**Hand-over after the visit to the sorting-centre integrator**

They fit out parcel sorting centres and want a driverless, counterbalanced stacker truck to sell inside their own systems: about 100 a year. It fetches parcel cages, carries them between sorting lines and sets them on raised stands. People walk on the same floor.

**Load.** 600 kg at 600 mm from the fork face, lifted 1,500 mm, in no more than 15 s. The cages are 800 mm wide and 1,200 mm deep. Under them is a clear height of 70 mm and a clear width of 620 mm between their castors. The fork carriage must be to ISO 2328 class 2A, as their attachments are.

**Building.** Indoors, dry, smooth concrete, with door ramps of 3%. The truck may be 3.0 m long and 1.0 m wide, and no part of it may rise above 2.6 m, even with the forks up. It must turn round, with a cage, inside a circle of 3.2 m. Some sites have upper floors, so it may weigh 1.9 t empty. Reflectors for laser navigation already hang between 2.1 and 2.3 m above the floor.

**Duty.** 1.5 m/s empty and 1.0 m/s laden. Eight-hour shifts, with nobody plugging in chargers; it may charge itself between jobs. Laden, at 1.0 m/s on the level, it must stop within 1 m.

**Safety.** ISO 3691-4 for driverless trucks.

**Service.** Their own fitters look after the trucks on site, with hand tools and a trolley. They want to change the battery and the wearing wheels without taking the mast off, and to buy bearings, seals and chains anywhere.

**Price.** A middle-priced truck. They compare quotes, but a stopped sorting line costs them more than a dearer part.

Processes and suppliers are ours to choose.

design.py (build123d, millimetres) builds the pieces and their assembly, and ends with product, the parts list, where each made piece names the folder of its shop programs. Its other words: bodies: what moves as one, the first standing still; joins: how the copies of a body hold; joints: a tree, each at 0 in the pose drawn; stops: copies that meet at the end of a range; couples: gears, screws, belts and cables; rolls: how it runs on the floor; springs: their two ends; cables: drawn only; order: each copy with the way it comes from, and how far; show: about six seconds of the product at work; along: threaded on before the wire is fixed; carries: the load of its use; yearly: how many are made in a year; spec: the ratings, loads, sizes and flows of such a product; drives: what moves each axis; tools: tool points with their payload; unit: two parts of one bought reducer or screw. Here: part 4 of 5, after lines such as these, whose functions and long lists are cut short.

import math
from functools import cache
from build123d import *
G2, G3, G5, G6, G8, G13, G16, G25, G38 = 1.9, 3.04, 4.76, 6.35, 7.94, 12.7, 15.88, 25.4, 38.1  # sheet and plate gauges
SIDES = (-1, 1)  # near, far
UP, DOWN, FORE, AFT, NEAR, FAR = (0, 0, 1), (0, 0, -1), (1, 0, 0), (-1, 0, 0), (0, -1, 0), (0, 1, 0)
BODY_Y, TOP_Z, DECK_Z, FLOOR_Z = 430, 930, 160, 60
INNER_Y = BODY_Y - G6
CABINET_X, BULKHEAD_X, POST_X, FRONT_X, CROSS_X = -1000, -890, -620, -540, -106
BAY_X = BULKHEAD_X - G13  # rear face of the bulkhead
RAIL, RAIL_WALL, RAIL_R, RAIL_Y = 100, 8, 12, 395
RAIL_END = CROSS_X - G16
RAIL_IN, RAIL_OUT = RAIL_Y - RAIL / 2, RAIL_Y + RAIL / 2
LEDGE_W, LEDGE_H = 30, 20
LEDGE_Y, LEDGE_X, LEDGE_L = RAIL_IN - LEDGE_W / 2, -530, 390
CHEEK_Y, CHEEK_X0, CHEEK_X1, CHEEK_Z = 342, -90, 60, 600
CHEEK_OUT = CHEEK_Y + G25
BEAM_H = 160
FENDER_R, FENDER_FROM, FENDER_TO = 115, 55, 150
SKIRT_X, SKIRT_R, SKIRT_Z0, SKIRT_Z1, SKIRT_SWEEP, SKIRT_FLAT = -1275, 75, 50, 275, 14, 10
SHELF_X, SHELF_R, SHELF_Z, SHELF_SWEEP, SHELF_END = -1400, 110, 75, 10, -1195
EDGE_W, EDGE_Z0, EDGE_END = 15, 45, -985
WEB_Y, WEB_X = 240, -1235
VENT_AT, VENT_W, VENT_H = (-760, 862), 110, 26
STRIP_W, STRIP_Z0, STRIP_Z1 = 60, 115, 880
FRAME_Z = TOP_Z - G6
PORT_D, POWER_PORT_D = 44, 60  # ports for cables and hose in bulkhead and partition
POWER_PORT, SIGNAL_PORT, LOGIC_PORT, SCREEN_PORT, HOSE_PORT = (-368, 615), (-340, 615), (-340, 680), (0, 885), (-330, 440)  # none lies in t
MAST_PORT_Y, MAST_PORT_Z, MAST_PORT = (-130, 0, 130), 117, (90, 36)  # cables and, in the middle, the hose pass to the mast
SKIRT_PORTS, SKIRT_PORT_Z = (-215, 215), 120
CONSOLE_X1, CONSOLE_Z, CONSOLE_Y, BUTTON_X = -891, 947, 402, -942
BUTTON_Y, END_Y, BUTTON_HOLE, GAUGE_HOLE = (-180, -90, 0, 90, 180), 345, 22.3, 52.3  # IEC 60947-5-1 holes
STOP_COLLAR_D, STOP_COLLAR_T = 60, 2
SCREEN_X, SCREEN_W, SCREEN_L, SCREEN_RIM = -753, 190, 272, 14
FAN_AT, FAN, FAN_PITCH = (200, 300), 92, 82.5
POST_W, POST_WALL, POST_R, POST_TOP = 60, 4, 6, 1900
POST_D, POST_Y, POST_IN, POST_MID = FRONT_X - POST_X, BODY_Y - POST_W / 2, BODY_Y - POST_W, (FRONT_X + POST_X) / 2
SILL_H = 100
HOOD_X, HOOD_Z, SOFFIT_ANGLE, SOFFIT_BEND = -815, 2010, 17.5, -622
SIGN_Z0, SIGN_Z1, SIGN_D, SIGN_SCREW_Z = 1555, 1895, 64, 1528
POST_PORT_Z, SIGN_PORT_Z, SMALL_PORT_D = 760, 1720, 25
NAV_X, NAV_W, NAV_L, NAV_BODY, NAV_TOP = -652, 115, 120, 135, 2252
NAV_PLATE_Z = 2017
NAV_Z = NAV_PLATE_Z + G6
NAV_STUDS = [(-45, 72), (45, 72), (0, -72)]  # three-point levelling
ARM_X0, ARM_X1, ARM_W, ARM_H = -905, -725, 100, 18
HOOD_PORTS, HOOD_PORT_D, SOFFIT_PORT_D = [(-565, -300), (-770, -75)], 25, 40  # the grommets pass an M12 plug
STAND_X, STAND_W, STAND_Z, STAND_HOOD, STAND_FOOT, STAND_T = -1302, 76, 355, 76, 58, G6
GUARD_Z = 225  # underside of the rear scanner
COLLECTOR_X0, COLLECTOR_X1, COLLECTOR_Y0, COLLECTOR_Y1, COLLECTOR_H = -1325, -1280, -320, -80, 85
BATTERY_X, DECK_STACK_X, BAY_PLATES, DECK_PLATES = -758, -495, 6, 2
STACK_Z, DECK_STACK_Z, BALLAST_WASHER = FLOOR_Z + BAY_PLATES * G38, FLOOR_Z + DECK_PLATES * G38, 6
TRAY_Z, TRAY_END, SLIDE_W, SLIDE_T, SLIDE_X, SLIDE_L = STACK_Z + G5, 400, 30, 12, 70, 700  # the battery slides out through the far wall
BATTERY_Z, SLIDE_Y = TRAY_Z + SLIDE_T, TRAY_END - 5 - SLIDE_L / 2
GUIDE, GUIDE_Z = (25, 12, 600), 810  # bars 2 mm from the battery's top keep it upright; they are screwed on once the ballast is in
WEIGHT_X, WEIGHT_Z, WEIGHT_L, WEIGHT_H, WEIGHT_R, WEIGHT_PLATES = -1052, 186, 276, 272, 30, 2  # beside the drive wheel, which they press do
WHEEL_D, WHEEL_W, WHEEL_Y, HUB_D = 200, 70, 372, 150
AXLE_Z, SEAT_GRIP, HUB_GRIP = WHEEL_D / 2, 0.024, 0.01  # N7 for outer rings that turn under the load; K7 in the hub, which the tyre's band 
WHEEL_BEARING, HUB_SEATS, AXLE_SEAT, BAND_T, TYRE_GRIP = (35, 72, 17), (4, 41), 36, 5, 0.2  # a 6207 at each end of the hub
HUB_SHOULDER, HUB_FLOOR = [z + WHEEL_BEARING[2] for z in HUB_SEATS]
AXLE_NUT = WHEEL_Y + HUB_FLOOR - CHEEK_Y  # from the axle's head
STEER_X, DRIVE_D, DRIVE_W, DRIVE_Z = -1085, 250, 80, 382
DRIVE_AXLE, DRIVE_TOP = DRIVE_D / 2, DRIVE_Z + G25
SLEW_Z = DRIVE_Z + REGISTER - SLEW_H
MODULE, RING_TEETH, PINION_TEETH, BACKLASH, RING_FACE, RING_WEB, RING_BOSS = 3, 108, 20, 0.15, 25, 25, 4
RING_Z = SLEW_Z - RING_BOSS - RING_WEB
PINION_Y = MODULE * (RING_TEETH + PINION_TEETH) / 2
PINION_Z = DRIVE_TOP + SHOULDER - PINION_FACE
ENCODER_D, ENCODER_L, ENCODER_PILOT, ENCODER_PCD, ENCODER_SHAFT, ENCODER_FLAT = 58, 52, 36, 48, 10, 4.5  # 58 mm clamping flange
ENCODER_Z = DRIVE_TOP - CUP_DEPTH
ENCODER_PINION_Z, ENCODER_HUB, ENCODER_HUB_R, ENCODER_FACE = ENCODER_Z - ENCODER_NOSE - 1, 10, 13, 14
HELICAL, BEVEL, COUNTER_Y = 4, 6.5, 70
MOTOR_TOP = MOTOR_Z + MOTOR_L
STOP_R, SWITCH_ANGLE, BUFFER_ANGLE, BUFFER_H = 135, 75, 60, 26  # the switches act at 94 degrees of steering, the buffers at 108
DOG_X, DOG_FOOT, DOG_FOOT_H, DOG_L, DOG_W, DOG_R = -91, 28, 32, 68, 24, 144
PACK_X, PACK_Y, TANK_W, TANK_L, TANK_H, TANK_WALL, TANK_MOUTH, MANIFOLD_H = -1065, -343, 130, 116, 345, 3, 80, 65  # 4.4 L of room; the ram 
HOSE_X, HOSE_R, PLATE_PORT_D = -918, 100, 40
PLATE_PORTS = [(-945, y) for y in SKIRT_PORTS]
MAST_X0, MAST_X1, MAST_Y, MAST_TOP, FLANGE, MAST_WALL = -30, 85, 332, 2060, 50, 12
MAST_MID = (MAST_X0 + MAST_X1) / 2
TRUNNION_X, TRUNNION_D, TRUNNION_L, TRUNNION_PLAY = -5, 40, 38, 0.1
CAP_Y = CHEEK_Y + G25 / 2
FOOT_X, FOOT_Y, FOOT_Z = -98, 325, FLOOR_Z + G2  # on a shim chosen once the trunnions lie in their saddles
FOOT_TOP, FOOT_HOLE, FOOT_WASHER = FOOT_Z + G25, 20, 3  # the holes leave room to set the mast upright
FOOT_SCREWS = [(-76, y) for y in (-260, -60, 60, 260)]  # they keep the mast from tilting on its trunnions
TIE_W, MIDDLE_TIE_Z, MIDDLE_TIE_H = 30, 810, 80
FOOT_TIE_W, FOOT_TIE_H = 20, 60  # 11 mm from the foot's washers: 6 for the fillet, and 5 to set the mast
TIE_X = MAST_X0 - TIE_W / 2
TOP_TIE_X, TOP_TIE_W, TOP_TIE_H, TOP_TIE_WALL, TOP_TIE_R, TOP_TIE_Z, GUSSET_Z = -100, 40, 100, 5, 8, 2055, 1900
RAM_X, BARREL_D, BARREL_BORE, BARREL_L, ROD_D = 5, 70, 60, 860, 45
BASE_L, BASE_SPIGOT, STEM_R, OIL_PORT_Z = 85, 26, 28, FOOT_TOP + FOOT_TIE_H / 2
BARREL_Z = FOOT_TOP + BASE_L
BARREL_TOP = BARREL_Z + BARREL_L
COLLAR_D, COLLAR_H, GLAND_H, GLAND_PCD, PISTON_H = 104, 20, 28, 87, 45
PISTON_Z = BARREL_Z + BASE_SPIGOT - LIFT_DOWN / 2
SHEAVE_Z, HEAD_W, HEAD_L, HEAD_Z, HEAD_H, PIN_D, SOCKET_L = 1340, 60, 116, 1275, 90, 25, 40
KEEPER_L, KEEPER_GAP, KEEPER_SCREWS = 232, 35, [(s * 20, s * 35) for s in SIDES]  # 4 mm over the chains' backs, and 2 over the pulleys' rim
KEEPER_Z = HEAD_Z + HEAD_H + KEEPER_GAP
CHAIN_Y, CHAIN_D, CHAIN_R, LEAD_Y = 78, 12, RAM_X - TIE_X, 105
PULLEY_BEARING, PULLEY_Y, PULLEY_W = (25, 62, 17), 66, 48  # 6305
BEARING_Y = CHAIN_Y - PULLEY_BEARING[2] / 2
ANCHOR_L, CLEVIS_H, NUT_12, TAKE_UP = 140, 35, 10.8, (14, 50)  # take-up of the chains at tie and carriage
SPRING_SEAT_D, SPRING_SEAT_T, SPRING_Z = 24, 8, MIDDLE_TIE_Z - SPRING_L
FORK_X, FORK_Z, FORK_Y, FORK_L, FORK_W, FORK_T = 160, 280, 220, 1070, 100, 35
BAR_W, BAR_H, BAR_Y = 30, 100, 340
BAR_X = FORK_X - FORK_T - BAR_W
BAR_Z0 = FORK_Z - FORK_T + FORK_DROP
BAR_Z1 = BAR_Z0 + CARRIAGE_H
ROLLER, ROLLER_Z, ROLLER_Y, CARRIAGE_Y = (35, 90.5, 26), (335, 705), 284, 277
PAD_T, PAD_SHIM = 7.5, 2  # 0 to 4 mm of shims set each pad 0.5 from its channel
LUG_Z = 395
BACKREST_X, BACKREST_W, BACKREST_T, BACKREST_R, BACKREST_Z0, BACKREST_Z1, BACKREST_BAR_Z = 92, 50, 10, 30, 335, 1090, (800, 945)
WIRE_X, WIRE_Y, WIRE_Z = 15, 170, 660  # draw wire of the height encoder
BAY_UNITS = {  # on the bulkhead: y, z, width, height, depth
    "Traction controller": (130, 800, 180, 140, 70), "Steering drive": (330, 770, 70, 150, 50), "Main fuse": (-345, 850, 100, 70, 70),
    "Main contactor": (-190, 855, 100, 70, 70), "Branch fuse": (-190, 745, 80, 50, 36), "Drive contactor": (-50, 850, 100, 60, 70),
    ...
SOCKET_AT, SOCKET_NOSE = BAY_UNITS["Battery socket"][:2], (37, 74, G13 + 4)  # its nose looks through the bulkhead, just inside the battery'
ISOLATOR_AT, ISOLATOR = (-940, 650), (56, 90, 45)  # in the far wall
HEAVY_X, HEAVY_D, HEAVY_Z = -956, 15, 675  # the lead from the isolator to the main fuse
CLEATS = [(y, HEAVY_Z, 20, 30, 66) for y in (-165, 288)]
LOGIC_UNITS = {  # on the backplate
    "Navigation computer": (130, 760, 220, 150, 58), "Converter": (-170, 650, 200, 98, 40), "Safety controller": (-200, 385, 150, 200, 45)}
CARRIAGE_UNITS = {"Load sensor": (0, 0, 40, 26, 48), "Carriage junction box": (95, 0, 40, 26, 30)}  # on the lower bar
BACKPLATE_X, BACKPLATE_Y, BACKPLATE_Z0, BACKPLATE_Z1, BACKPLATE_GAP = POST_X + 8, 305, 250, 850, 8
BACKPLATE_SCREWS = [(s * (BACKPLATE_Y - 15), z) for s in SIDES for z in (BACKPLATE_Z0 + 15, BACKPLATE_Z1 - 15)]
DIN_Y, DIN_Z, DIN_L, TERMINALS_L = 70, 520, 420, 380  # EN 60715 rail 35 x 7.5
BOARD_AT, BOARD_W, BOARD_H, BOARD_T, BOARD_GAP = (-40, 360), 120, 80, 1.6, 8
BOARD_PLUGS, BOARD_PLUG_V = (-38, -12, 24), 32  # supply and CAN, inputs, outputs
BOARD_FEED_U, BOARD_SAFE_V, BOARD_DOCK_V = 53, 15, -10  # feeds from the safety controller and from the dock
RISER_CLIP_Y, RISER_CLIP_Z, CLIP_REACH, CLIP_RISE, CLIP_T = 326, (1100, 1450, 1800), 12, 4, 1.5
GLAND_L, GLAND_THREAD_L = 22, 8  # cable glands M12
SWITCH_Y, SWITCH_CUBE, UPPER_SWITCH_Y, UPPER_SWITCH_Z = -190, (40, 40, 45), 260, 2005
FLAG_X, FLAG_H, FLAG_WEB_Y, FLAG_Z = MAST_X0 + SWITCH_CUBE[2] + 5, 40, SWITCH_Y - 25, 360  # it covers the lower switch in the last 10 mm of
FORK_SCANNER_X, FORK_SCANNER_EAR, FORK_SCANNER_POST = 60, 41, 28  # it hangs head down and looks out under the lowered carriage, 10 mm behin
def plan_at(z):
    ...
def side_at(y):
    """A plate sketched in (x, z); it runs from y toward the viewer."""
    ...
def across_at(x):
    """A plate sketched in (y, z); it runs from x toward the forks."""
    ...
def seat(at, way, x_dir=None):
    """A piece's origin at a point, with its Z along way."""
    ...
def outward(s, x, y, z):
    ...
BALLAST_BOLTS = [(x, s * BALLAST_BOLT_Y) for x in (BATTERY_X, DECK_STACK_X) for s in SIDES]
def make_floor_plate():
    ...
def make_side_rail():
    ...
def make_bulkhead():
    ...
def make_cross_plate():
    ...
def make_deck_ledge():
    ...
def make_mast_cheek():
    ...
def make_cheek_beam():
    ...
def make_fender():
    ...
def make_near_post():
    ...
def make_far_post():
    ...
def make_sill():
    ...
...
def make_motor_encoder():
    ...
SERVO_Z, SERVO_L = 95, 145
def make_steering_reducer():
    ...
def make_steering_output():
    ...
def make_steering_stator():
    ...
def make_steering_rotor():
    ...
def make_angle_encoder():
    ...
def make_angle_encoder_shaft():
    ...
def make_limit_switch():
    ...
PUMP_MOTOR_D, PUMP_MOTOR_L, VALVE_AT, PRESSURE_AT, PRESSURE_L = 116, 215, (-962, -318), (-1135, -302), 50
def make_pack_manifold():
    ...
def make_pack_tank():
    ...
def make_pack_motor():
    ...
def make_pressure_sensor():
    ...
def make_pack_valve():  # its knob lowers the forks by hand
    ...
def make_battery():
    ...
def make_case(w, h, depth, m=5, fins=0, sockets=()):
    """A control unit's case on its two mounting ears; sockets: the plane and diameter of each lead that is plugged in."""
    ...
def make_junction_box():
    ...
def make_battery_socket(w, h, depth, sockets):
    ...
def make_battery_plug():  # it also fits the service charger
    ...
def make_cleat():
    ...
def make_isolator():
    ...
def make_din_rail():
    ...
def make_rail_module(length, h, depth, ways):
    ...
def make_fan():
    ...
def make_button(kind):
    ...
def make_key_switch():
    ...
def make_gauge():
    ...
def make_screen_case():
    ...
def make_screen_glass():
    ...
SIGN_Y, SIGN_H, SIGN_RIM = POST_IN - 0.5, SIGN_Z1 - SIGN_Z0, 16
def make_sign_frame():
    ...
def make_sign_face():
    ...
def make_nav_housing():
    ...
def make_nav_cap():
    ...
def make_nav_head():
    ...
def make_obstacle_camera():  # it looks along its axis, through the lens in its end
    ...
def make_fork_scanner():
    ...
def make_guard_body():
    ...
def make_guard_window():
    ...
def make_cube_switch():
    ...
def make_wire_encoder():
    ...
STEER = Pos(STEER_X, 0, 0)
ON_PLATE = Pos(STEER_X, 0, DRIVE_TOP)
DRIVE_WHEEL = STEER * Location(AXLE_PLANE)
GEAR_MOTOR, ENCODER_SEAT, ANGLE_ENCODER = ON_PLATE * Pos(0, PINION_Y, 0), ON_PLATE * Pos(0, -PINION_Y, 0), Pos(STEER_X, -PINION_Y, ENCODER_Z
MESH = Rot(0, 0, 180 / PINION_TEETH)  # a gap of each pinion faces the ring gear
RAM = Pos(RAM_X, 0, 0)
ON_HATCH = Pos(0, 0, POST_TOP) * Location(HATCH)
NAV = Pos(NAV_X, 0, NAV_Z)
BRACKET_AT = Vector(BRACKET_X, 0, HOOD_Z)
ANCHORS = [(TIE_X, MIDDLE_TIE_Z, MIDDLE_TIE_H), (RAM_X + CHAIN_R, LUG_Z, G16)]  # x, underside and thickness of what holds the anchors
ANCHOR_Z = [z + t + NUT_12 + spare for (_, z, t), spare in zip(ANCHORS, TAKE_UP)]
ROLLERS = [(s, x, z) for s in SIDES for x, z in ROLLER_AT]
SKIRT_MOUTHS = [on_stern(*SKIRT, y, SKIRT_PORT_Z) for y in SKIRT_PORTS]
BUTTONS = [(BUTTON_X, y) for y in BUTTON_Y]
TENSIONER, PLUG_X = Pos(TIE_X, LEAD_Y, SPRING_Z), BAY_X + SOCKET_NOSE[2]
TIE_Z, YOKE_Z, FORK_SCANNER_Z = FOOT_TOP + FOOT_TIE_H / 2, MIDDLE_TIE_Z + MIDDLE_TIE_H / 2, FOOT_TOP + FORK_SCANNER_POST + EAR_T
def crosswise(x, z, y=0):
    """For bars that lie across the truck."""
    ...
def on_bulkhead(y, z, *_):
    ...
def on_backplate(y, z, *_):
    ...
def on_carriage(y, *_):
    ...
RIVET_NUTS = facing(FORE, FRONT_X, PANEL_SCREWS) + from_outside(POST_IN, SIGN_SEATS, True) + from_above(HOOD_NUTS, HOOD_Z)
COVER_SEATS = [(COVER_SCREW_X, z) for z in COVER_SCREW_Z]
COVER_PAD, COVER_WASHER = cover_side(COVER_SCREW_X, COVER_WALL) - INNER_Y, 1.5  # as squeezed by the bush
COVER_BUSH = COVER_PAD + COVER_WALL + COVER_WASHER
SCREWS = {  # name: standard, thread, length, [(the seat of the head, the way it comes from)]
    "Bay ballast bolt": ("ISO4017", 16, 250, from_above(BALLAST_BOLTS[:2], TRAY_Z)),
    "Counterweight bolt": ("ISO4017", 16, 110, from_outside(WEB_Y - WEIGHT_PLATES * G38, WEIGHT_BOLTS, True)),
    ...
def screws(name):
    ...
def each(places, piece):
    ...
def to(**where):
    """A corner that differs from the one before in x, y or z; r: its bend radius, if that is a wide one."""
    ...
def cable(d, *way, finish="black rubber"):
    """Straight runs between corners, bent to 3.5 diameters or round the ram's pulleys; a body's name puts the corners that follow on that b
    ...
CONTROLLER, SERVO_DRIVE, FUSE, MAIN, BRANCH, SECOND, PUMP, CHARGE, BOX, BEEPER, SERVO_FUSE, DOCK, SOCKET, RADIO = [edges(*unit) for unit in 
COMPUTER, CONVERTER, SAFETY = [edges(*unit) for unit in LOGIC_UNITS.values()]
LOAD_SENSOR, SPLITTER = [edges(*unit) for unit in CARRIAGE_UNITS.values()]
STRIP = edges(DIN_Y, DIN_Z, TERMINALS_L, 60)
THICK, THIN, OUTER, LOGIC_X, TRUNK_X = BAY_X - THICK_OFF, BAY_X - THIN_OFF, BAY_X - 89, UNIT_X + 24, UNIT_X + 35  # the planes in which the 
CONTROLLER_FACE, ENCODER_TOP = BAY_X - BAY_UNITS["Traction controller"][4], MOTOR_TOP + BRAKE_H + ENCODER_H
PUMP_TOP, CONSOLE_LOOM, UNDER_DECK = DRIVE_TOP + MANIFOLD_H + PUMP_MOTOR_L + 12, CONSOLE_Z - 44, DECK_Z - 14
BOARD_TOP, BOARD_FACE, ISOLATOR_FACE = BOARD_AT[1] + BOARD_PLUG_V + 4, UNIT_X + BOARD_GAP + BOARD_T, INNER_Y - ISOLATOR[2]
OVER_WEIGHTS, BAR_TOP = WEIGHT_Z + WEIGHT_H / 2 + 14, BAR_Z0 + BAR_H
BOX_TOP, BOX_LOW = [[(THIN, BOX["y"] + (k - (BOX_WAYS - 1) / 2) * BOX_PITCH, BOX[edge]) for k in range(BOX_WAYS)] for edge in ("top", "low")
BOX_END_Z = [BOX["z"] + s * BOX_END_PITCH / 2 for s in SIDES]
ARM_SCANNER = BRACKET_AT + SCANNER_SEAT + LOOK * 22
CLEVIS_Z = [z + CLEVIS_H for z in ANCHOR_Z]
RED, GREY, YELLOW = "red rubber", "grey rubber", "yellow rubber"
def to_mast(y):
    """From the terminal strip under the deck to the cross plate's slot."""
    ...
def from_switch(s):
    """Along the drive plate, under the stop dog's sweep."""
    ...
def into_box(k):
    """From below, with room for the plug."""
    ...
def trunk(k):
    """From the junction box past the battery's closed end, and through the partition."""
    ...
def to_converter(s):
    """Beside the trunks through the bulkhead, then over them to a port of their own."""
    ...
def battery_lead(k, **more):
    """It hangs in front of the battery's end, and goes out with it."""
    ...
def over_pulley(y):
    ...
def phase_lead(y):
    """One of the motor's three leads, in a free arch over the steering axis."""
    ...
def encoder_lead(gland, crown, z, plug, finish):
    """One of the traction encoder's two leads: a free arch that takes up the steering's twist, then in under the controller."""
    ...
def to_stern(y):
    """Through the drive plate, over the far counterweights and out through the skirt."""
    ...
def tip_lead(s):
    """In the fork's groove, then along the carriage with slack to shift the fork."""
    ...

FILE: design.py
# Power rail, 226 A rated and 335 A peak: battery 24 V 200 Ah, 350 A plug at the door, 400 A isolator, 355 A fuse, 400 A main contactor; 70 mm2.
#   drives, 96 A and 205 A peak: 200 A fuse, 250 A drive contactor; 35 mm2
#     traction motor 75 A, 150 A peak: traction controller, three flexible leads of 25 mm2; the encoder's plain output and the return of the brake (1 A): a fourth cable
#     steering motor 21 A, 55 A peak, and its encoder: 40 A fuse, steering drive, two cables
#   pump motor 110 A, 130 A at the relief valve: 160 A fuse, 250 A pump contactor; 35 mm2
#   charging collector 60 A: two-pole charge contactor and 80 A fuse, ahead of the main contactor
# Logic rail: 20 A fuse, isolated converter 24 V 12.5 A, fused terminal strip; a 30-core trunk runs on to the junction box.
#   0 V: one blue link joins the strip's to the converter's input minus, and brings the brake's current back from the traction controller; neither rail touches the frame
#   key switch: the converter's on/off input; with the key off, or the battery low, the rail is dead and main, drive and pump contactors are open
#   computer, touch screen, number panel, fan, camera, navigation and fork scanners: terminal strip and Ethernet; radio, pressure sensor and rear scanner: junction box
#   load sensor and fork tip sensors: carriage junction box, the cable over the far pulley, and its tensioner
#   steering and height encoders, both drives, I/O board, safety controller: CAN
#   beeper, charge and pump contactors, lowering valve: the I/O board's four low-side outputs; end and limit switches, buttons: its inputs and the PLC's
# Dock rail: the collector's side of the charge contactor, dock converter 24 V 1.2 A, junction box, trunk, the I/O board's J6.
#   It alone feeds the charge contactor's coil, and wakes the board through a diode: a flat or switched-off truck charges on its dock. The board opens the contactor before the truck leaves.
#   The truck docks between jobs, and at 40% of charge at the latest. A dead one is towed with the brake's release screws turned in; the valve's knob lowers its forks.
# Stops: stop button, contact edge, both obstacle scanners and the contactors' mirror contacts each have an input of the safety controller; a yellow 26-core trunk brings those of the drive bay.
#   Five outputs feed the coils of main and drive contactors and the brake through that trunk, and those of pump contactor and lowering valve through the I/O board's J5, their only supply.
#   So two contactors in series cut each motor, and the valve shuts whatever the board does.
#   The stop button drops them all at once. A scanner first has the motor brake at 0.08 g, which the tyre can pass; I/O board, beeper and charging stay live.
#   Speed and direction come from the traction encoder's two safe channels, on a yellow lead with the brake's feed; steering angle and height come by CANopen Safety.
#   By these, three more outputs for each scanner pick one of its eight fields: 1.5 m/s empty, 1 m/s laden, 0.3 m/s for the last stretch into a load, where the tip sensors watch.
#   A speed above that of the field is a stop. The lowering valve shuts if the height encoder stops while it is open, so that the chains stay taut.
CABLES = [
    battery_lead(0, finish=RED), battery_lead(1),
    cable(HEAVY_D, (ISOLATOR_AT[0], SOCKET["y"] + 11, SOCKET["top"]), to(z=ISOLATOR_AT[1] - ISOLATOR[1] / 2), finish=RED),
    cable(HEAVY_D, (HEAVY_X, ISOLATOR_FACE, HEAVY_Z), to(y=-320), to(z=FUSE["low"]), finish=RED),
    cable(HEAVY_D, (-976, SOCKET["y"] - 11, SOCKET["top"]), to(z=760), to(y=298), to(x=-960, y=255), to(y=CONTROLLER["far"])),
    cable(HEAVY_D, (THICK, FUSE["far"], FUSE["z"]), to(y=MAIN["near"]), finish=RED),
    cable(HEAVY_D, (THIN, -200, MAIN["low"]), to(z=BRANCH["top"]), finish=RED),
    cable(11, (THIN, BRANCH["far"], 760), to(y=-60), to(z=SECOND["low"]), finish=RED),
    cable(11, (THICK, SECOND["far"], SECOND["z"]), to(y=CONTROLLER["near"]), finish=RED),
    cable(11, (THIN, -215, BRANCH["low"]), to(z=PUMP["top"]), finish=RED),
    cable(11, (CONTROLLER_FACE, -215, PUMP["z"]), to(x=PACK_X + 25), to(z=745), to(y=PACK_Y + 23), to(z=PUMP_TOP), finish=RED),
    cable(11, (PACK_X - 25, PACK_Y + 23, PUMP_TOP), to(z=784), to(x=THICK, y=-40), to(y=CONTROLLER["near"])),
    cable(14, (COLLECTOR_X1, SKIRT_PORTS[0], SKIRT_PORT_Z), to(x=-1205), to(z=OVER_WEIGHTS), to(x=PLATE_PORTS[0][0]), to(z=CHARGE["low"])),
    cable(11, (THIN, CHARGE["near"], CHARGE["z"] + 15), to(y=-280), to(z=690), to(y=-315, z=760), to(z=FUSE["low"]), finish=RED),
    cable(11, (HEAVY_X, CHARGE["far"], CHARGE["z"] + 10), to(y=-90), to(x=-977, z=560), to(z=700), to(x=HEAVY_X, z=752), to(y=CONTROLLER["near"])),
    cable(6, (THIN, CHARGE["far"], DOCK["z"]), to(y=DOCK["near"])),
    *[phase_lead(y) for y in (-18, 0, 18)],
    encoder_lead((16, 0), (STEER_X + 5, 95, 840), 692, (THIN, 200, CONTROLLER["low"]), GREY),  # both of torsion-rated cable
    encoder_lead((0, -16), (STEER_X - 15, 80, 830), 716, BOX_TOP[6], YELLOW),
    cable(6, (THIN, 200, CONTROLLER["top"]), to(z=SERVO_FUSE["z"]), to(y=SERVO_FUSE["near"]), finish=RED),
    cable(6, (THIN, 315, SERVO_FUSE["low"]), to(z=SERVO_DRIVE["top"]), finish=RED),
    cable(6, (THIN, CONTROLLER["far"], CONTROLLER["z"] + 30), to(y=SERVO_DRIVE["near"])),
    cable(9, (STEER_X, PINION_Y + 40, DRIVE_TOP + SERVO_Z + 90), to(y=345), to(x=-938), to(z=SERVO_DRIVE["low"]), finish="orange rubber"),
    cable(6, (STEER_X, PINION_Y + 40, DRIVE_TOP + SERVO_Z + 130), to(y=315), to(x=-938), to(z=SERVO_DRIVE["low"]), finish="green rubber"),

    cable(7, (-930, POWER_PORT[0] - 16, FUSE["low"]), *to_converter(1), finish=RED),
    cable(7, (-940, CONTROLLER["near"], 803), to(y=POWER_PORT[0] - 16), *to_converter(-1)),
    cable(7, (LOGIC_X, CONVERTER["far"] - 5, CONVERTER["low"]), to(z=STRIP["top"])),
    cable(4, (LOGIC_X, CONVERTER["far"] - 35, CONVERTER["low"]), to(z=STRIP["top"]), finish="blue rubber"),  # the 0 V link, 2.5 mm2
    cable(12, (TRUNK_X, SAFETY["far"], 440), to(y=-80), to(z=STRIP["low"]), finish=GREY),
    *[cable(7, (LOGIC_X, y, COMPUTER["low"]), to(z=STRIP["top"]), finish=GREY) for y in (60, 100)],
    cable(6, (SCREEN_X + SCREEN_W / 2 - SCREEN_RIM, 0, SCREEN_PORT[1] + 11), to(x=LOGIC_X), to(y=-250), to(z=805), to(y=COMPUTER["near"]), finish=GREY),  # with slack to lift the lid
    *[cable(6, (BOARD_FACE + 5, BOARD_AT[0] + u, BOARD_TOP), to(z=STRIP["low"]), finish=GREY) for u in BOARD_PLUGS],
    cable(5, (BOARD_FACE + 9, BOARD_AT[0] + BOARD_FEED_U, BOARD_AT[1] + BOARD_SAFE_V), to(x=TRUNK_X + 4), to(y=SAFETY["far"]), finish=YELLOW),
    cable(5, (BOARD_FACE + 5, BOARD_AT[0] + BOARD_FEED_U + 4, BOARD_AT[1] + BOARD_DOCK_V), to(y=42), to(z=STRIP["low"])),
    cable(3, (FRONT_X - 20, FAN_AT[0], FAN_AT[1] + FAN / 2), to(z=390), to(y=60), to(z=440), to(y=240), to(z=STRIP["low"])),  # with slack to take the panel off
    cable(12, *trunk(1), to(z=DIN_Z), to(y=STRIP["near"]), finish=GREY),
    cable(12, *trunk(0), to(z=440), to(y=SAFETY["near"]), finish=YELLOW),

    cable(6, BOX_TOP[0], to(z=716), to(y=RADIO["far"]), finish=GREY),
    cable(5, BOX_TOP[1], to(z=695), (THIN + 10, 18, 735), to(z=790), to(y=-160), to(z=MAIN["low"])),
    cable(5, BOX_TOP[2], to(z=698), to(y=30, z=730), to(z=800), to(y=-25), to(z=SECOND["low"])),
    cable(6, BOX_TOP[4], to(z=CONTROLLER["low"]), finish=GREY),
    cable(6, (THIN, BOX["far"], BOX_END_Z[1]), to(y=SERVO_DRIVE["y"]), to(z=SERVO_DRIVE["low"]), finish=GREY),
    cable(4, (THIN, BOX["far"], BOX_END_Z[0]), to(y=BEEPER["y"]), to(z=BEEPER["top"])),
    cable(5, BOX_LOW[0], to(z=518), to(y=-40), to(y=-90, z=PUMP["z"] - 15), to(y=PUMP["far"])),
    cable(5, BOX_LOW[1], to(z=507), to(y=-170), to(x=VALVE_AT[0], y=-250), to(y=VALVE_AT[1] + 18)),
    cable(5, BOX_LOW[2], to(z=496), to(y=-40), to(y=-90, z=CHARGE["z"] + 20), to(y=CHARGE["far"])),
    cable(5, BOX_LOW[3], to(z=DOCK["z"] + 10), to(y=DOCK["far"])),
    cable(4, *from_switch(-1), to(z=DOCK["z"]), to(y=BOX_LOW[4][1]), *into_box(4)),
    cable(4, *from_switch(1), to(z=440), *into_box(5)),
    cable(4, (*PRESSURE_AT, DRIVE_TOP + MANIFOLD_H + PRESSURE_L), to(z=540), to(y=-255), to(x=OUTER), to(y=0), to(y=70, z=510), to(y=BOX_LOW[6][1]), *into_box(6), finish=GREY),
    cable(6, BOX_LOW[7], to(z=495), to(x=OUTER), to(y=-PINION_Y), to(x=STEER_X), to(z=ENCODER_Z + ENCODER_L), finish=GREY),
    cable(5, (BUTTON_X, 26 - END_Y, CONSOLE_LOOM), to(y=BUTTON_Y[0] - 10.5), finish=GREY),
    *[cable(5, (BUTTON_X, a + 10.5, CONSOLE_LOOM), to(y=b - 10.5), finish=GREY) for a, b in zip(BUTTON_Y, BUTTON_Y[1:])],
    cable(7, (BUTTON_X, BUTTON_Y[-1] + 10.5, CONSOLE_LOOM), to(y=245), to(z=750), (THIN, BOX_TOP[8][1], 700), BOX_TOP[8], finish=GREY),
    cable(6, (BUTTON_X, END_Y - 10.5, CONSOLE_LOOM), to(y=268), to(z=750), (THIN, BOX_TOP[9][1], 700), BOX_TOP[9], finish=YELLOW),
    cable(6, BOX_LOW[8], *to_stern(SKIRT_PORTS[1] - 4), to(x=-1284), to(x=-1292, y=55), to(x=-1340), to(y=15, z=170), to(z=GUARD_Z)),
    cable(4, BOX_LOW[9], *to_stern(SKIRT_PORTS[1] + 4), to(x=-1280), to(x=-1310, z=SHELF_Z + 16), to(x=-1383), to(z=SHELF_Z)),

    cable(7, (POST_MID - 5, -50, STRIP["top"]), to(z=730), to(y=-260), to(y=-320, z=POST_PORT_Z), to(y=-POST_Y), to(z=1950), (*HOOD_PORTS[0], 1950), to(z=NAV_Z + 20), to(x=NAV_X + 27, y=-130), to(y=-NAV_L / 2)),
    cable(5, (POST_MID + 4, -30, STRIP["top"]), to(z=730), to(y=-260), to(y=-320, z=POST_PORT_Z), to(y=-POST_Y), to(z=SIGN_PORT_Z), to(y=2 - SIGN_Y)),
    cable(5, (POST_MID, COMPUTER["far"], POST_PORT_Z), to(y=POST_Y), to(z=1975), (*HOOD_PORTS[1], 1975), to(z=HOOD_Z + 20), to(x=ARM_SCANNER.X), to(z=ARM_SCANNER.Z), to(y=-SCANNER_W / 2)),

    cable(5, *to_mast(115), to(x=0), to(y=48, z=100), to(x=FORK_SCANNER_X - 15), to(y=SCANNER_W / 2)),
    cable(6, *to_mast(125), to(x=5), to(y=WIRE_Y - 13), finish=GREY),
    cable(4, *to_mast(-114), to(x=-80), to(z=170), to(x=-10, y=SWITCH_Y), to(z=TIE_Z + SWITCH_CUBE[1] / 2)),
    cable(4, *to_mast(162), to(x=-88), to(z=200), to(x=TIE_X, y=RISER_Y, z=270), to(z=940), to(x=MAST_X0 - CLIP_RISE, y=RISER_CLIP_Y - CLIP_REACH, z=1020), to(z=1860),
          to(x=TIE_X, y=UPPER_SWITCH_Y, z=1940), to(z=UPPER_SWITCH_Z - SWITCH_CUBE[1] / 2)),
    cable(6, *to_mast(LEAD_Y), to(x=-84), to(z=200), to(x=TIE_X, z=300), to(z=440), to(y=LEAD_Y + 60, z=500), to(z=540), to(y=LEAD_Y, z=600),  # a slack bow below the tensioner
          "tensioner", to(z=SPRING_Z - SPRING_SEAT_T - GLAND_L), to(z=SPRING_Z + TUBE_TOP), *over_pulley(LEAD_Y),
          to(z=LUG_Z - 26), to(y=LEAD_Y + 44), to(z=BAR_TOP + 18), to(x=BAR_X + BAR_W / 2), to(y=SPLITTER["far"])),
    cable(4, "carriage", (BAR_X + BAR_W / 2, SPLITTER["near"], BAR_TOP + 18), to(y=LOAD_SENSOR["far"])),
    *[tip_lead(s) for s in SIDES],
    cable(1, (WIRE_X, WIRE_Y, TIE_Z + 46), "carriage", to(z=WIRE_Z), finish="steel"),  # the height encoder's draw wire
    cable(14, (HOSE_X, *HOSE_PORT), to(x=-750, r=HOSE_R), to(z=105, r=HOSE_R), to(x=-255, r=HOSE_R), to(y=0, z=OIL_PORT_Z, r=HOSE_R), to(x=RAM_X - PORT_FACE - VALVE_L)),  # hose EN 857 2SC DN 8, straight ends
    *[cable(CHAIN_D, (TIE_X, s * CHAIN_Y, CLEVIS_Z[0]), *over_pulley(s * CHAIN_Y), to(z=CLEVIS_Z[1]), finish="blackened steel") for s in SIDES],  # leaf chains BL434, 37 kN each
]


def wired(mount, unit, case=make_case, **more):
    """A case in its place, with a socket wherever a cable ends on it."""
    place, (w, h, depth), sockets = mount(*unit), unit[2:], []
    for lead in CABLES:
        for end, sign in ((0, 1), (-1, -1)):
            _, at, way = lead["through"][end]
            face = Plane(place.inverse() * seat(at, Vector(way) * sign))
            if abs(face.origin.X) < w / 2 + 0.2 and abs(face.origin.Y) < h / 2 + 0.2 and 0 < face.origin.Z < depth + 0.2:
                sockets.append((face, lead["d"]))
    return place * case(w, h, depth, sockets=sockets, **more)


if __name__ == "__main__":
    assembly = Compound(children=[
        plan_at(FLOOR_Z - G16) * make_floor_plate(),  # Floor plate-1
        *each([seat((BULKHEAD_X, s * RAIL_Y, FLOOR_Z + RAIL / 2), FORE) for s in SIDES], make_side_rail()),  # Side rail
        across_at(BAY_X) * make_bulkhead(),  # Bulkhead-1
        across_at(RAIL_END) * make_cross_plate(),  # Cross plate-1
        *each([seat((LEDGE_X, s * LEDGE_Y, DECK_Z - G5 - LEDGE_H / 2), FORE) for s in SIDES], make_deck_ledge()),  # Deck ledge
        *each([side_at(-CHEEK_Y), side_at(CHEEK_OUT)], make_mast_cheek()),  # Mast cheek
        across_at(CHEEK_X0 - G16) * Pos(0, CHEEK_Z - BEAM_H / 2) * make_cheek_beam(),  # Cheek beam-1
        *each([side_at(y) * Pos(0, AXLE_Z) * Rot(0, 0, FENDER_FROM) for y in (-CHEEK_OUT, RAIL_OUT)], make_fender()),  # Fender
        Pos(POST_MID, -POST_Y, DECK_Z) * make_near_post(),  # Near post-1
        Pos(POST_MID, POST_Y, DECK_Z) * make_far_post(),  # Far post-1
        crosswise(POST_MID, TOP_Z + SILL_H / 2, POST_IN) * make_sill(),  # Sill-1
        across_at(POST_X - G6) * make_partition(),  # Partition-1
        *each([side_at(-WEB_Y), side_at(WEB_Y + G38)], make_drive_web()),  # Drive web
        Pos(STEER_X, 0, DRIVE_Z) * make_drive_plate(),  # Drive plate-1
        *screws("Module screw"),  # Module screw
        side_at(-INNER_Y) * make_side_wall(),  # Side wall-1
        side_at(BODY_Y) * make_far_wall(),  # Far wall-1
        *each([crosswise(x, GUIDE_Z) for x in (BULKHEAD_X + GUIDE[0] / 2, POST_X - G6 - GUIDE[0] / 2)], make_battery_guide()),  # Battery guide
        *screws("Guide screw"),  # Guide screw
        plan_at(SKIRT_Z0) * make_skirt(),  # Skirt-1
        *screws("Skirt screw"),  # Skirt screw
        plan_at(SHELF_Z - G13) * make_bumper_shelf(),  # Bumper shelf-1
        *each([side_at(y) * Pos(CABINET_X, STRIP_Z0) for y in (G6 - INNER_Y, INNER_Y)], make_cover_strip()),  # Cover strip
        plan_at(FRAME_Z) * make_top_frame(),  # Top frame-1
        plan_at(POST_TOP) * make_gantry_soffit(),  # Gantry soffit-1
        plan_at(HOOD_Z) * make_gantry_hood(),  # Gantry hood-1
        ON_HATCH * make_soffit_hatch(),  # Soffit hatch-1
        *screws("Hatch screw"),  # Hatch screw
        *each([seat(at, way) for at, way in RIVET_NUTS], make_rivet_nut()),  # Rivet nut

        *each([Pos(x, 0, FLOOR_Z + k * G38) for x, n in ((BATTERY_X, BAY_PLATES), (DECK_STACK_X, DECK_PLATES)) for k in range(n)], make_ballast_plate()),  # Ballast plate
        Pos(BATTERY_X, 0, STACK_Z) * make_battery_tray(),  # Battery tray-1
        *screws("Bay ballast bolt"),  # Bay ballast bolt
        *each([Pos(x, y, DECK_STACK_Z) for x, y in BALLAST_BOLTS[2:]], make_ring(17, 40, BALLAST_WASHER)),  # Ballast washer
        *screws("Deck ballast bolt"),  # Deck ballast bolt
        *each([side_at(s * (WEB_Y - (k + 0.5) * G38) + G38 / 2) * Pos(WEIGHT_X, WEIGHT_Z) for s in SIDES for k in range(WEIGHT_PLATES)], make_counterweight()),  # Counterweight
        *screws("Counterweight bolt"),  # Counterweight bolt
        *each([crosswise(BATTERY_X + s * SLIDE_X, TRAY_Z + SLIDE_T / 2, SLIDE_Y) for s in SIDES], make_battery_slide()),  # Battery slide
        *screws("Slide screw"),  # Slide screw
        Pos(BATTERY_X, 0, BATTERY_Z) * make_battery(),  # Battery-1
        Pos(BATTERY_X, 0, TRAY_Z) * make_battery_stop(),  # Battery stop-1
        *screws("Battery stop screw"),  # Battery stop screw
        side_at(BODY_Y + G6) * make_battery_door(),  # Battery door-1
        *screws("Door screw"),  # Door screw
        outward(1, ISOLATOR_AT[0], INNER_Y, ISOLATOR_AT[1]) * make_isolator(),  # Battery isolator-1
        *screws("Isolator screw"),  # Isolator screw
        plan_at(DECK_Z - G5) * make_deck_plate(),  # Deck plate-1
        *screws("Deck screw"),  # Deck screw
        across_at(FRONT_X) * make_front_panel(),  # Front panel-1
        *screws("Panel screw"),  # Panel screw
        seat((FRONT_X, *FAN_AT), AFT) * make_fan(),  # Fan-1
        *screws("Fan screw"),  # Fan screw
        plan_at(TOP_Z) * make_lid(),  # Lid-1
        *screws("Lid screw"),  # Lid screw
        Pos(SCREEN_X, 0, TOP_Z + G3) * make_screen_case(),  # Touch screen-1
        Pos(SCREEN_X, 0, TOP_Z + G3) * make_screen_glass(),  # Touch screen glass-1
        *screws("Screen screw"),  # Screen screw
        plan_at(TOP_Z) * make_console(),  # Console-1
        *screws("Console screw"),  # Console screw
        Pos(BUTTON_X, END_Y, CONSOLE_Z) * make_ring(BUTTON_HOLE, STOP_COLLAR_D, STOP_COLLAR_T, 0.5),  # Stop button collar-1
        Pos(BUTTON_X, END_Y, CONSOLE_Z + STOP_COLLAR_T) * make_button("stop"),  # Emergency stop button-1
        *each([Pos(x, y, CONSOLE_Z) for x, y in BUTTONS[:2]], make_button("push")),  # Lit button
        *each([Pos(x, y, CONSOLE_Z) for x, y in BUTTONS[2:4]], make_button("push")),  # Push button
        Pos(*BUTTONS[4], CONSOLE_Z) * make_key_switch(),  # Key switch-1
        *each([seat((x, y, CONSOLE_Z - G2), DOWN) for x, y in [*BUTTONS, (BUTTON_X, END_Y)]], make_nut(22, 27, 6)),  # Button nut
        Pos(BUTTON_X, -END_Y, CONSOLE_Z) * make_gauge(),  # Battery gauge-1
        seat((BUTTON_X, -END_Y, CONSOLE_Z - G2), DOWN) * make_ring(52, 61, 8),  # Gauge nut-1
        *each([outward(s, VENT_AT[0], BODY_Y + G6 * (s > 0), VENT_AT[1]) for s in SIDES], make_vent()),  # Battery vent
        make_rear_cover(),  # Rear cover-1
        *each([outward(s, x, INNER_Y, z) for s in SIDES for x, z in COVER_SEATS], make_ring(8.1, 18, COVER_PAD)),  # Cover pad
        *each([outward(s, x, cover_side(x), z) for s in SIDES for x, z in COVER_SEATS], make_ring(8.1, 16, COVER_WASHER)),  # Cover washer
        *each([outward(s, x, INNER_Y, z) for s in SIDES for x, z in COVER_SEATS], make_flanged_spacer(COVER_BUSH)),  # Cover bush
        *screws("Cover screw"),  # Cover screw

        plan_at(EDGE_Z0) * make_contact_edge(),  # Contact edge-1
        *screws("Edge end screw"),  # Edge end screw
        *screws("Edge screw"),  # Edge screw
        plan_at(SHELF_Z) * make_collector_block(),  # Charging collector-1
        *each([plan_at(SHELF_Z + COLLECTOR_H / 2 + s * 20) for s in SIDES], make_collector_strip()),  # Collector strip
        *screws("Collector screw"),  # Collector screw
        Pos(STAND_X, 0, SHELF_Z) * make_scanner_stand(),  # Scanner stand-1
        *screws("Stand screw"),  # Stand screw
        Pos(STAND_X - STAND_T - 30, 0, GUARD_Z) * make_guard_body(),  # Rear scanner-1
        Pos(STAND_X - STAND_T - 30, 0, GUARD_Z) * make_guard_window(),  # Rear scanner window-1
        *screws("Rear scanner screw"),  # Rear scanner screw
        Pos(POST_MID, 0, SIGN_Z0) * make_sign_frame(),  # Number panel-1
        *each([Pos(POST_MID, 0, SIGN_Z0) * Rot(0, 0, a) for a in (0, 180)], make_sign_face()),  # Number panel face
        *screws("Sign screw"),  # Sign screw
        *each([Pos(NAV_X + u, v, NAV_Z + 8) for u, v in NAV_STUDS], make_screw("ROD", 6, 35)),  # Levelling stud
        *each([Pos(NAV_X + u, v, z) for z in (NAV_PLATE_Z - NUTS[6][1], NAV_Z) for u, v in NAV_STUDS], make_nut(6)),  # Levelling nut
        Pos(NAV_X, 0, NAV_PLATE_Z) * make_scanner_plate(),  # Scanner plate-1
        NAV * make_nav_housing(),  # Navigation scanner-1
        NAV * Pos(0, 0, NAV_BODY) * make_nav_cap(),  # Navigation scanner top-1
        NAV * Pos(0, 0, NAV_BODY) * make_nav_head(),  # Navigation scanner head-1
        *screws("Navigation scanner screw"),  # Navigation scanner screw
        Pos(ARM_X0, 0, HOOD_Z) * make_sensor_arm(),  # Sensor arm-1
        *screws("Arm screw"),  # Arm screw
        Pos(BRACKET_AT) * make_sensor_bracket(),  # Sensor bracket-1
        *screws("Bracket screw"),  # Bracket screw
        seat(BRACKET_AT + SCANNER_SEAT, LOOK, FAR) * make_obstacle_camera(),  # Obstacle camera-1
        seat((FORK_SCANNER_X, 0, FORK_SCANNER_Z), DOWN, FAR) * make_fork_scanner(),  # Obstacle scanner-1
        *each([Pos(x, y, FOOT_TOP) for x, y in FORK_SCANNER_SCREWS], make_ring(4.3, 10, FORK_SCANNER_POST)),  # Scanner spacer
        *screws("Arm scanner screw"),  # Arm scanner screw
        *screws("Fork scanner screw"),  # Fork scanner screw
        *each([seat((x, y, HOOD_Z), DOWN) for x, y in HOOD_PORTS], make_grommet(HOOD_PORT_D, G3)),  # Hood grommet
        *each([seat((POST_MID, s * POST_Y, POST_TOP + G3), DOWN) for s in SIDES], make_grommet(SOFFIT_PORT_D, G3)),  # Soffit grommet
        *each([outward(s, POST_MID, POST_IN, POST_PORT_Z) for s in SIDES], make_grommet(SMALL_PORT_D, POST_WALL)),  # Post grommet

        *each([seat(at, -out) for at, out in SKIRT_MOUTHS], make_grommet(SMALL_PORT_D, G6)),  # Skirt grommet
        *each([seat((x, y, DRIVE_TOP), DOWN) for x, y in PLATE_PORTS], make_grommet(PLATE_PORT_D, G25)),  # Drive plate grommet

        *each([outward(s, 0, CHEEK_Y, AXLE_Z) for s in SIDES], make_wheel_axle()),  # Wheel axle
        *each([outward(s, 0, CHEEK_OUT, AXLE_Z) for s in SIDES], make_wheel_spacer()),  # Wheel spacer
        *each([outward(s, 0, WHEEL_Y, AXLE_Z) for s in SIDES], make_wheel_hub()),  # Wheel hub
        *each([outward(s, 0, WHEEL_Y, AXLE_Z) for s in SIDES], make_load_tyre()),  # Load wheel tyre
        *each([outward(s, 0, WHEEL_Y, AXLE_Z) for s in SIDES], make_ring(HUB_D - TYRE_GRIP, HUB_D + 2 * BAND_T, WHEEL_W)),  # Tyre band
        *each([outward(s, 0, WHEEL_Y + v, AXLE_Z) for s in SIDES for v in HUB_SEATS], make_inner_ring(WHEEL_BEARING)),  # Wheel bearing inner
        *each([outward(s, 0, WHEEL_Y + v, AXLE_Z) for s in SIDES for v in HUB_SEATS], make_outer_ring(WHEEL_BEARING)),  # Wheel bearing outer
        *each([outward(s, 0, WHEEL_Y + HUB_SHOULDER, AXLE_Z) for s in SIDES], make_bearing_spacer()),  # Bearing spacer
        *each([outward(s, 0, CHEEK_Y + AXLE_NUT, AXLE_Z) for s in SIDES], make_locknut()),  # Axle locknut

        STEER * Pos(0, 0, SLEW_Z) * make_slewing_outer(),  # Slewing bearing outer-1
        STEER * Pos(0, 0, SLEW_Z) * make_slewing_inner(),  # Slewing bearing inner-1
        *screws("Slewing ring screw"),  # Slewing ring screw
        STEER * Pos(0, 0, RING_Z) * make_ring_gear(),  # Ring gear-1
        STEER * Pos(0, 0, RING_Z + RING_WEB) * make_centring_ring(),  # Centring ring-1
        STEER * make_gearbox_case(),  # Drive gearbox-1
        STEER * make_gearbox_input(),  # Drive gearbox input-1
        STEER * Pos(0, COUNTER_Y, 0) * make_gearbox_countershaft(),  # Drive gearbox countershaft-1
        DRIVE_WHEEL * make_gearbox_output(),  # Drive gearbox output-1
        *screws("Gearbox screw"),  # Gearbox screw
        DRIVE_WHEEL * make_drive_rim(),  # Drive wheel-1
        DRIVE_WHEEL * make_drive_tyre(),  # Drive wheel tyre-1
        *each([DRIVE_WHEEL * Pos(u, v, HUB_FACE + 14) for u, v in STUDS], make_nut(12, 18, 12, 26)),  # Wheel nut
        STEER * make_traction_stator(),  # Traction motor stator-1
        STEER * make_traction_rotor(),  # Traction motor rotor-1
        STEER * Pos(0, 0, MOTOR_TOP) * make_brake_magnet(),  # Traction brake-1
        STEER * Pos(0, 0, MOTOR_TOP + 0.2) * make_ring(20, 96, 8),  # Traction brake disc-1
        STEER * Pos(0, 0, MOTOR_TOP + BRAKE_H) * make_motor_encoder(),  # Traction encoder-1
        *screws("Motor bolt"),  # Motor bolt
        GEAR_MOTOR * make_steering_reducer(),  # Steering reducer-1
        GEAR_MOTOR * MESH * make_steering_output(),  # Steering reducer output-1
        GEAR_MOTOR * make_steering_stator(),  # Steering motor stator-1
        GEAR_MOTOR * make_steering_rotor(),  # Steering motor rotor-1
        *screws("Reducer screw"),  # Reducer screw
        Pos(STEER_X, PINION_Y, PINION_Z) * MESH * make_steering_pinion(),  # Steering pinion-1
        Pos(STEER_X, PINION_Y, PINION_Z - 3) * make_ring(8.4, 32, 3),  # Pinion washer-1
        *screws("Pinion screw"),  # Pinion screw
        ENCODER_SEAT * make_encoder_cup(),  # Encoder cup-1
        *screws("Cup screw"),  # Cup screw
        ANGLE_ENCODER * make_angle_encoder(),  # Steering encoder-1
        ANGLE_ENCODER * MESH * make_angle_encoder_shaft(),  # Steering encoder shaft-1
        *screws("Encoder screw"),  # Encoder screw
        Pos(STEER_X, -PINION_Y, ENCODER_PINION_Z) * MESH * Rot(180, 0, 0) * make_encoder_pinion(),  # Encoder pinion-1
        *screws("Encoder set screw"),  # Encoder set screw
        *each([ON_PLATE * Pos(p) for p in STOP_PLACES[SWITCH_ANGLE]], make_limit_switch()),  # Steering limit switch
        *screws("Limit switch screw"),  # Limit switch screw
        *each([ON_PLATE * Pos(p) for p in STOP_PLACES[BUFFER_ANGLE]], make_ring(12.5, 22, BUFFER_H)),  # Steering stop bush
        *each([ON_PLATE * Pos(*p, 2) for p in STOP_PLACES[BUFFER_ANGLE]], make_ring(22, 30, BUFFER_H - 2, 1)),  # Steering stop buffer
        *screws("Buffer screw"),  # Buffer screw
        crosswise(STEER_X + DOG_X, DOG_Z - DOG_FOOT_H / 2) * make_dog_foot(),  # Dog foot-1
        STEER * Pos(0, 0, DOG_Z) * make_stop_dog(),  # Stop dog-1
        *screws("Dog screw"),  # Dog screw

        plan_at(DRIVE_TOP) * make_pack_manifold(),  # Power pack manifold-1
        Pos(PACK_X, PACK_Y, DRIVE_TOP) * make_pack_tank(),  # Oil tank-1
        Pos(PACK_X, PACK_Y, DRIVE_TOP + MANIFOLD_H) * make_pack_motor(),  # Pump motor-1
        Pos(*VALVE_AT, DRIVE_TOP + MANIFOLD_H) * make_pack_valve(),  # Lowering valve-1
        Pos(*PRESSURE_AT, DRIVE_TOP + MANIFOLD_H) * make_pressure_sensor(),  # Pressure sensor-1
        *screws("Power pack screw"),  # Power pack screw
        wired(on_bulkhead, BAY_UNITS["Traction controller"], fins=9),  # Traction controller-1
        wired(on_bulkhead, BAY_UNITS["Steering drive"], fins=4),  # Steering drive-1
        wired(on_bulkhead, BAY_UNITS["Main fuse"]),  # Main fuse-1
        wired(on_bulkhead, BAY_UNITS["Main contactor"]),  # Main contactor-1
        wired(on_bulkhead, BAY_UNITS["Branch fuse"]),  # Branch fuse-1
        wired(on_bulkhead, BAY_UNITS["Drive contactor"]),  # Drive contactor-1
        wired(on_bulkhead, BAY_UNITS["Pump contactor"]),  # Pump contactor-1
        wired(on_bulkhead, BAY_UNITS["Charge contactor"]),  # Charge contactor-1
        on_bulkhead(*BAY_UNITS["Junction box"]) * make_junction_box(),  # Junction box-1
        wired(on_bulkhead, BAY_UNITS["Dock converter"], fins=5),  # Dock converter-1
        wired(on_bulkhead, BAY_UNITS["Battery socket"], make_battery_socket),  # Battery socket-1
        wired(on_bulkhead, BAY_UNITS["Beeper"]),  # Beeper-1
        wired(on_bulkhead, BAY_UNITS["Steering fuse"]),  # Steering fuse-1
        wired(on_bulkhead, BAY_UNITS["Radio"]),  # Radio-1
        *each([on_bulkhead(*cleat) for cleat in CLEATS], make_cleat()),  # Cable cleat
        *screws("Bay unit screw"),  # Bay unit screw
        seat((PLUG_X, *SOCKET_AT), FORE) * make_battery_plug(),  # Battery plug-1
        seat((BAY_X, *HOSE_PORT), FORE) * make_grommet(PORT_D, G13),  # Bulkhead grommet-1
        seat((BAY_X, *POWER_PORT), FORE) * make_grommet(POWER_PORT_D, G13),  # Power grommet-1
        *each([seat((CROSS_X, y, MAST_PORT_Z), AFT) for y in MAST_PORT_Y], make_edge_trim()),  # Slot grommet
        *each([seat((POST_X, *p), AFT) for p in (LOGIC_PORT, SIGNAL_PORT, SCREEN_PORT)], make_grommet(PORT_D, G6)),  # Partition grommet
        *each([seat((POST_X, *p), FORE) for p in BACKPLATE_SCREWS], make_ring(6.4, 14, BACKPLATE_GAP)),  # Backplate spacer
        across_at(BACKPLATE_X) * make_backplate(),  # Backplate-1
        *screws("Backplate screw"),  # Backplate screw
        wired(on_backplate, LOGIC_UNITS["Navigation computer"], m=4, fins=15),  # Navigation computer-1
        wired(on_backplate, LOGIC_UNITS["Converter"], m=4, fins=9),  # Converter-1
        wired(on_backplate, LOGIC_UNITS["Safety controller"], m=4),  # Safety controller-1
        *screws("Logic unit screw"),  # Logic unit screw
        on_backplate(DIN_Y, DIN_Z) * make_din_rail(),  # DIN rail-1
        *screws("DIN rail screw"),  # DIN rail screw
        on_backplate(DIN_Y, DIN_Z) * make_rail_module(TERMINALS_L, 60, 52, 24),  # Terminal strip-1
        *each([on_backplate(*p) for p in BOARD_SCREWS], make_ring(3.2, 6, BOARD_GAP)),  # Board spacer
        on_backplate(*BOARD_AT) * Pos(0, 0, BOARD_GAP) * make_io_board(),  # IO board-1
        *screws("Board screw"),  # Board screw

        Pos(MAST_MID, -MAST_Y, FLOOR_Z) * make_near_upright(),  # Near upright-1
        Pos(MAST_MID, MAST_Y, FLOOR_Z) * Rot(0, 0, 180) * make_far_upright(),  # Far upright-1
        plan_at(FOOT_Z) * make_mast_foot(),  # Mast foot-1
        plan_at(FLOOR_Z) * make_foot_shim(),  # Foot shim-1
        crosswise(MAST_X0 - FOOT_TIE_W / 2, TIE_Z) * make_foot_tie(),  # Foot tie-1
        crosswise(TIE_X, MIDDLE_TIE_Z + MIDDLE_TIE_H / 2) * make_middle_tie(),  # Middle tie-1
        crosswise(TOP_TIE_X + TOP_TIE_W / 2, TOP_TIE_Z - TOP_TIE_H / 2) * make_top_tie(),  # Top tie-1
        *each([side_at(y) * Pos(MAST_X0, GUSSET_Z) for y in (-TOP_TIE_Y, MAST_Y)], make_tie_gusset()),  # Tie gusset
        *each([outward(s, TRUNNION_X, MAST_Y, CHEEK_Z) for s in SIDES], make_trunnion()),  # Trunnion
        *each([side_at(s * CAP_Y + G16 / 2) * Pos(TRUNNION_X, CHEEK_Z) for s in SIDES], make_trunnion_cap()),  # Trunnion cap
        *screws("Cap screw"),  # Cap screw
        *each([Pos(x, y, FOOT_TOP) for x, y in FOOT_SCREWS], make_ring(17, 30, FOOT_WASHER)),  # Foot washer
        *screws("Foot screw"),  # Foot screw
        *each([outward(s, MAST_MID, MAST_Y - MAST_WALL - STOP_SPACER, STOP_Z) for s in SIDES], make_ring(13, 24, STOP_SPACER)),  # Stop spacer
        *screws("Stop screw"),  # Stop screw
        seat((MAST_X0, WIRE_Y, TIE_Z), FORE) * make_wire_encoder(),  # Height encoder-1
        *screws("Height encoder screw"),  # Height encoder screw
        *each([seat((MAST_X0, SWITCH_Y, TIE_Z), FORE), seat((TOP_TIE_X + TOP_TIE_W, UPPER_SWITCH_Y, UPPER_SWITCH_Z), FORE)], make_cube_switch()),  # Lift end switch
        *screws("End switch screw"),  # End switch screw
        *each([seat((MAST_X0, RISER_CLIP_Y, z), AFT, NEAR) for z in RISER_CLIP_Z], make_cable_clip()),  # Cable clip
        *screws("Clip screw"),  # Clip screw
        *each([seat((TIE_X, LEAD_Y, SPRING_Z - SPRING_SEAT_T), DOWN), Pos(TIE_X, RISER_Y, MIDDLE_TIE_Z + MIDDLE_TIE_H), Pos(RAM_X + CHAIN_R, LEAD_Y, LUG_Z + G16)], make_cable_gland()),  # Cable gland
        TENSIONER * make_tensioner_seat(),  # Tensioner seat-1
        TENSIONER * make_tensioner_tube(),  # Tensioner tube-1
        TENSIONER * make_tensioner_spring(),  # Tensioner spring-1
        TENSIONER * Pos(0, 0, TUBE_CLIP_Z) * make_circlip(2 * TUBE_GROOVE_R, 16, 1),  # Tensioner circlip-1

        RAM * Pos(0, 0, FOOT_TOP) * Rot(0, 0, -90) * make_cylinder_base(),  # Cylinder base-1
        RAM * Pos(0, 0, BARREL_Z) * make_cylinder_barrel(),  # Cylinder barrel-1
        RAM * Pos(0, 0, BARREL_TOP - COLLAR_H) * make_cylinder_collar(),  # Cylinder collar-1
        RAM * Pos(0, 0, BARREL_TOP) * make_cylinder_gland(),  # Cylinder gland-1
        RAM * Pos(0, 0, BARREL_TOP + O_RING_Z) * make_o_ring(),  # Gland O-ring-1
        RAM * Pos(0, 0, BARREL_TOP + SEAL_Z + 0.5) * make_u_seal(ROD_D, 55),  # Rod seal-1
        RAM * Pos(0, 0, BARREL_TOP + WIPER_Z + 0.2) * make_rod_wiper(),  # Rod wiper-1
        *screws("Gland screw"),  # Gland screw
        seat((RAM_X - PORT_FACE, 0, OIL_PORT_Z), AFT) * make_burst_valve(),  # Hose burst valve-1
        seat((RAM_X, -BARREL_D / 2, BARREL_Z + BREATHER_Z), NEAR) * make_breather(),  # Breather-1
        RAM * Pos(0, 0, YOKE_Z - G16 / 2) * make_cylinder_yoke(),  # Cylinder yoke-1
        *screws("Yoke screw"),  # Yoke screw
        RAM * Pos(0, 0, PISTON_Z) * make_piston(),  # Piston-1
        RAM * Pos(0, 0, PISTON_Z + PISTON_SEAL_Z + 0.5) * make_u_seal(50, BARREL_BORE),  # Piston seal-1
        RAM * Pos(0, 0, PISTON_Z + PISTON_H) * make_piston_rod(),  # Piston rod-1
        crosswise(RAM_X, HEAD_Z + HEAD_H / 2) * make_crosshead(),  # Crosshead-1
        crosswise(RAM_X, SHEAVE_Z) * make_crosshead_pin(),  # Crosshead pin-1
        *screws("Crosshead set screw"),  # Crosshead set screw
        *each([RAM * Pos(x, y, HEAD_Z + HEAD_H) for x, y in KEEPER_SCREWS], make_ring(8.4, 16, KEEPER_GAP)),  # Keeper spacer
        RAM * Pos(0, 0, KEEPER_Z) * make_chain_keeper(),  # Chain keeper-1
        *screws("Keeper screw"),  # Keeper screw
        *each([outward(s, RAM_X, HEAD_L / 2, SHEAVE_Z) for s in SIDES], make_pulley_spacer()),  # Pulley spacer
        *each([outward(s, RAM_X, PULLEY_Y, SHEAVE_Z) for s in SIDES], make_chain_pulley()),  # Chain pulley
        *each([outward(s, RAM_X, BEARING_Y, SHEAVE_Z) for s in SIDES], make_inner_ring(PULLEY_BEARING)),  # Pulley bearing inner
        *each([outward(s, RAM_X, BEARING_Y, SHEAVE_Z) for s in SIDES], make_outer_ring(PULLEY_BEARING)),  # Pulley bearing outer
        *each([outward(s, RAM_X, CLIP_Y + 0.05, SHEAVE_Z) for s in SIDES], make_circlip(55, 65, 2)),  # Pulley circlip
        *each([outward(s, RAM_X, CLIP_Y + 0.05, SHEAVE_Z) for s in SIDES], make_circlip(23.9, 31, 1.2)),  # Pin circlip
        *each([Pos(x, s * CHAIN_Y, z) for (x, *_), z in zip(ANCHORS, ANCHOR_Z) for s in SIDES], make_chain_anchor()),  # Chain anchor
        *each([Pos(x, s * CHAIN_Y, z + dz) for x, z, t in ANCHORS for dz in (t, -NUT_12) for s in SIDES], make_nut(12)),  # Anchor nut
        *each([Pos(x, s * CHAIN_Y, z - 2 * NUT_12) for x, z, _ in ANCHORS for s in SIDES], make_nut(12)),  # Anchor lock nut

        crosswise(BAR_X + BAR_W / 2, BAR_Z1 - BAR_H / 2) * make_upper_bar(),  # Upper bar-1
        crosswise(BAR_X + BAR_W / 2, BAR_Z0 + BAR_H / 2) * make_lower_bar(),  # Lower bar-1
        *each([side_at(G16 - CARRIAGE_Y), side_at(CARRIAGE_Y)], make_carriage_cheek()),  # Carriage cheek
        plan_at(LUG_Z) * make_chain_lug(),  # Chain lug-1
        *each([outward(s, x, CARRIAGE_Y, z) for s, x, z in ROLLERS], make_roller_stub()),  # Roller stub
        *each([outward(s, x, ROLLER_Y, z) for s, x, z in ROLLERS], make_inner_ring(ROLLER)),  # Mast roller inner
        *each([outward(s, x, ROLLER_Y, z) for s, x, z in ROLLERS], make_outer_ring(ROLLER)),  # Mast roller outer
        *each([outward(s, x, ROLLER_Y + ROLLER[2], z) for s, x, z in ROLLERS], make_ring(8.4, 44, PAD_SHIM)),  # Pad shim
        *each([outward(s, x, ROLLER_Y + ROLLER[2] + PAD_SHIM, z) for s, x, z in ROLLERS], make_thrust_pad()),  # Thrust pad
        *screws("Pad screw"),  # Pad screw
        Pos(BAR_X, WIRE_Y, WIRE_Z) * make_wire_bracket(),  # Wire bracket-1
        *screws("Wire bracket screw"),  # Wire bracket screw
        plan_at(FLAG_Z) * make_switch_flag(),  # Switch flag-1
        *screws("Flag screw"),  # Flag screw
        wired(on_carriage, CARRIAGE_UNITS["Load sensor"], m=4),  # Load sensor-1
        wired(on_carriage, CARRIAGE_UNITS["Carriage junction box"], m=4),  # Carriage junction box-1
        *screws("Load sensor screw"),  # Load sensor screw
        *each([Pos(FORK_X, s * FORK_Y, FORK_Z) for s in SIDES], make_fork()),  # Fork
        *each([Pos(FORK_X, s * FORK_Y, FORK_Z) for s in SIDES], make_fork_lead_cover()),  # Fork lead cover
        *each([Pos(FORK_X, s * FORK_Y, FORK_Z) * Location(TIP_SENSOR) for s in SIDES], make_tip_sensor()),  # Fork tip sensor
        *each([Pos(FORK_X, s * FORK_Y, FORK_Z) * Pos(LATCH_AT) for s in SIDES], make_latch_pin()),  # Fork latch pin
        Pos(BACKREST_X, 0, BACKREST_Z0) * make_backrest(),  # Backrest-1
        *each([crosswise(BACKREST_X + BACKREST_W - 12, z) for z in BACKREST_BAR_Z], make_backrest_bar()),  # Backrest bar
        *screws("Backrest screw"),  # Backrest screw
    ])


# ================================================================ the product
def copies(name, *numbers):
    return [f"{name}-{k}" for k in numbers or (1,)]


def pair(name):
    return copies(name, 1, 2)


def run_of(name, count=None):
    return copies(name, *range(1, (count or len(SCREWS[name][3])) + 1))


def made(material, finish, *names):
    return {name: {"folder": name.lower().replace(" ", "_"), "material": material, "finish": finish} for name in names}


def bought(what, finish, grams, material="mild steel S235", threads=None):
    return {"bought": what, "finish": finish, "material": material, "grams": grams, **({"threads": threads} if threads else {})}
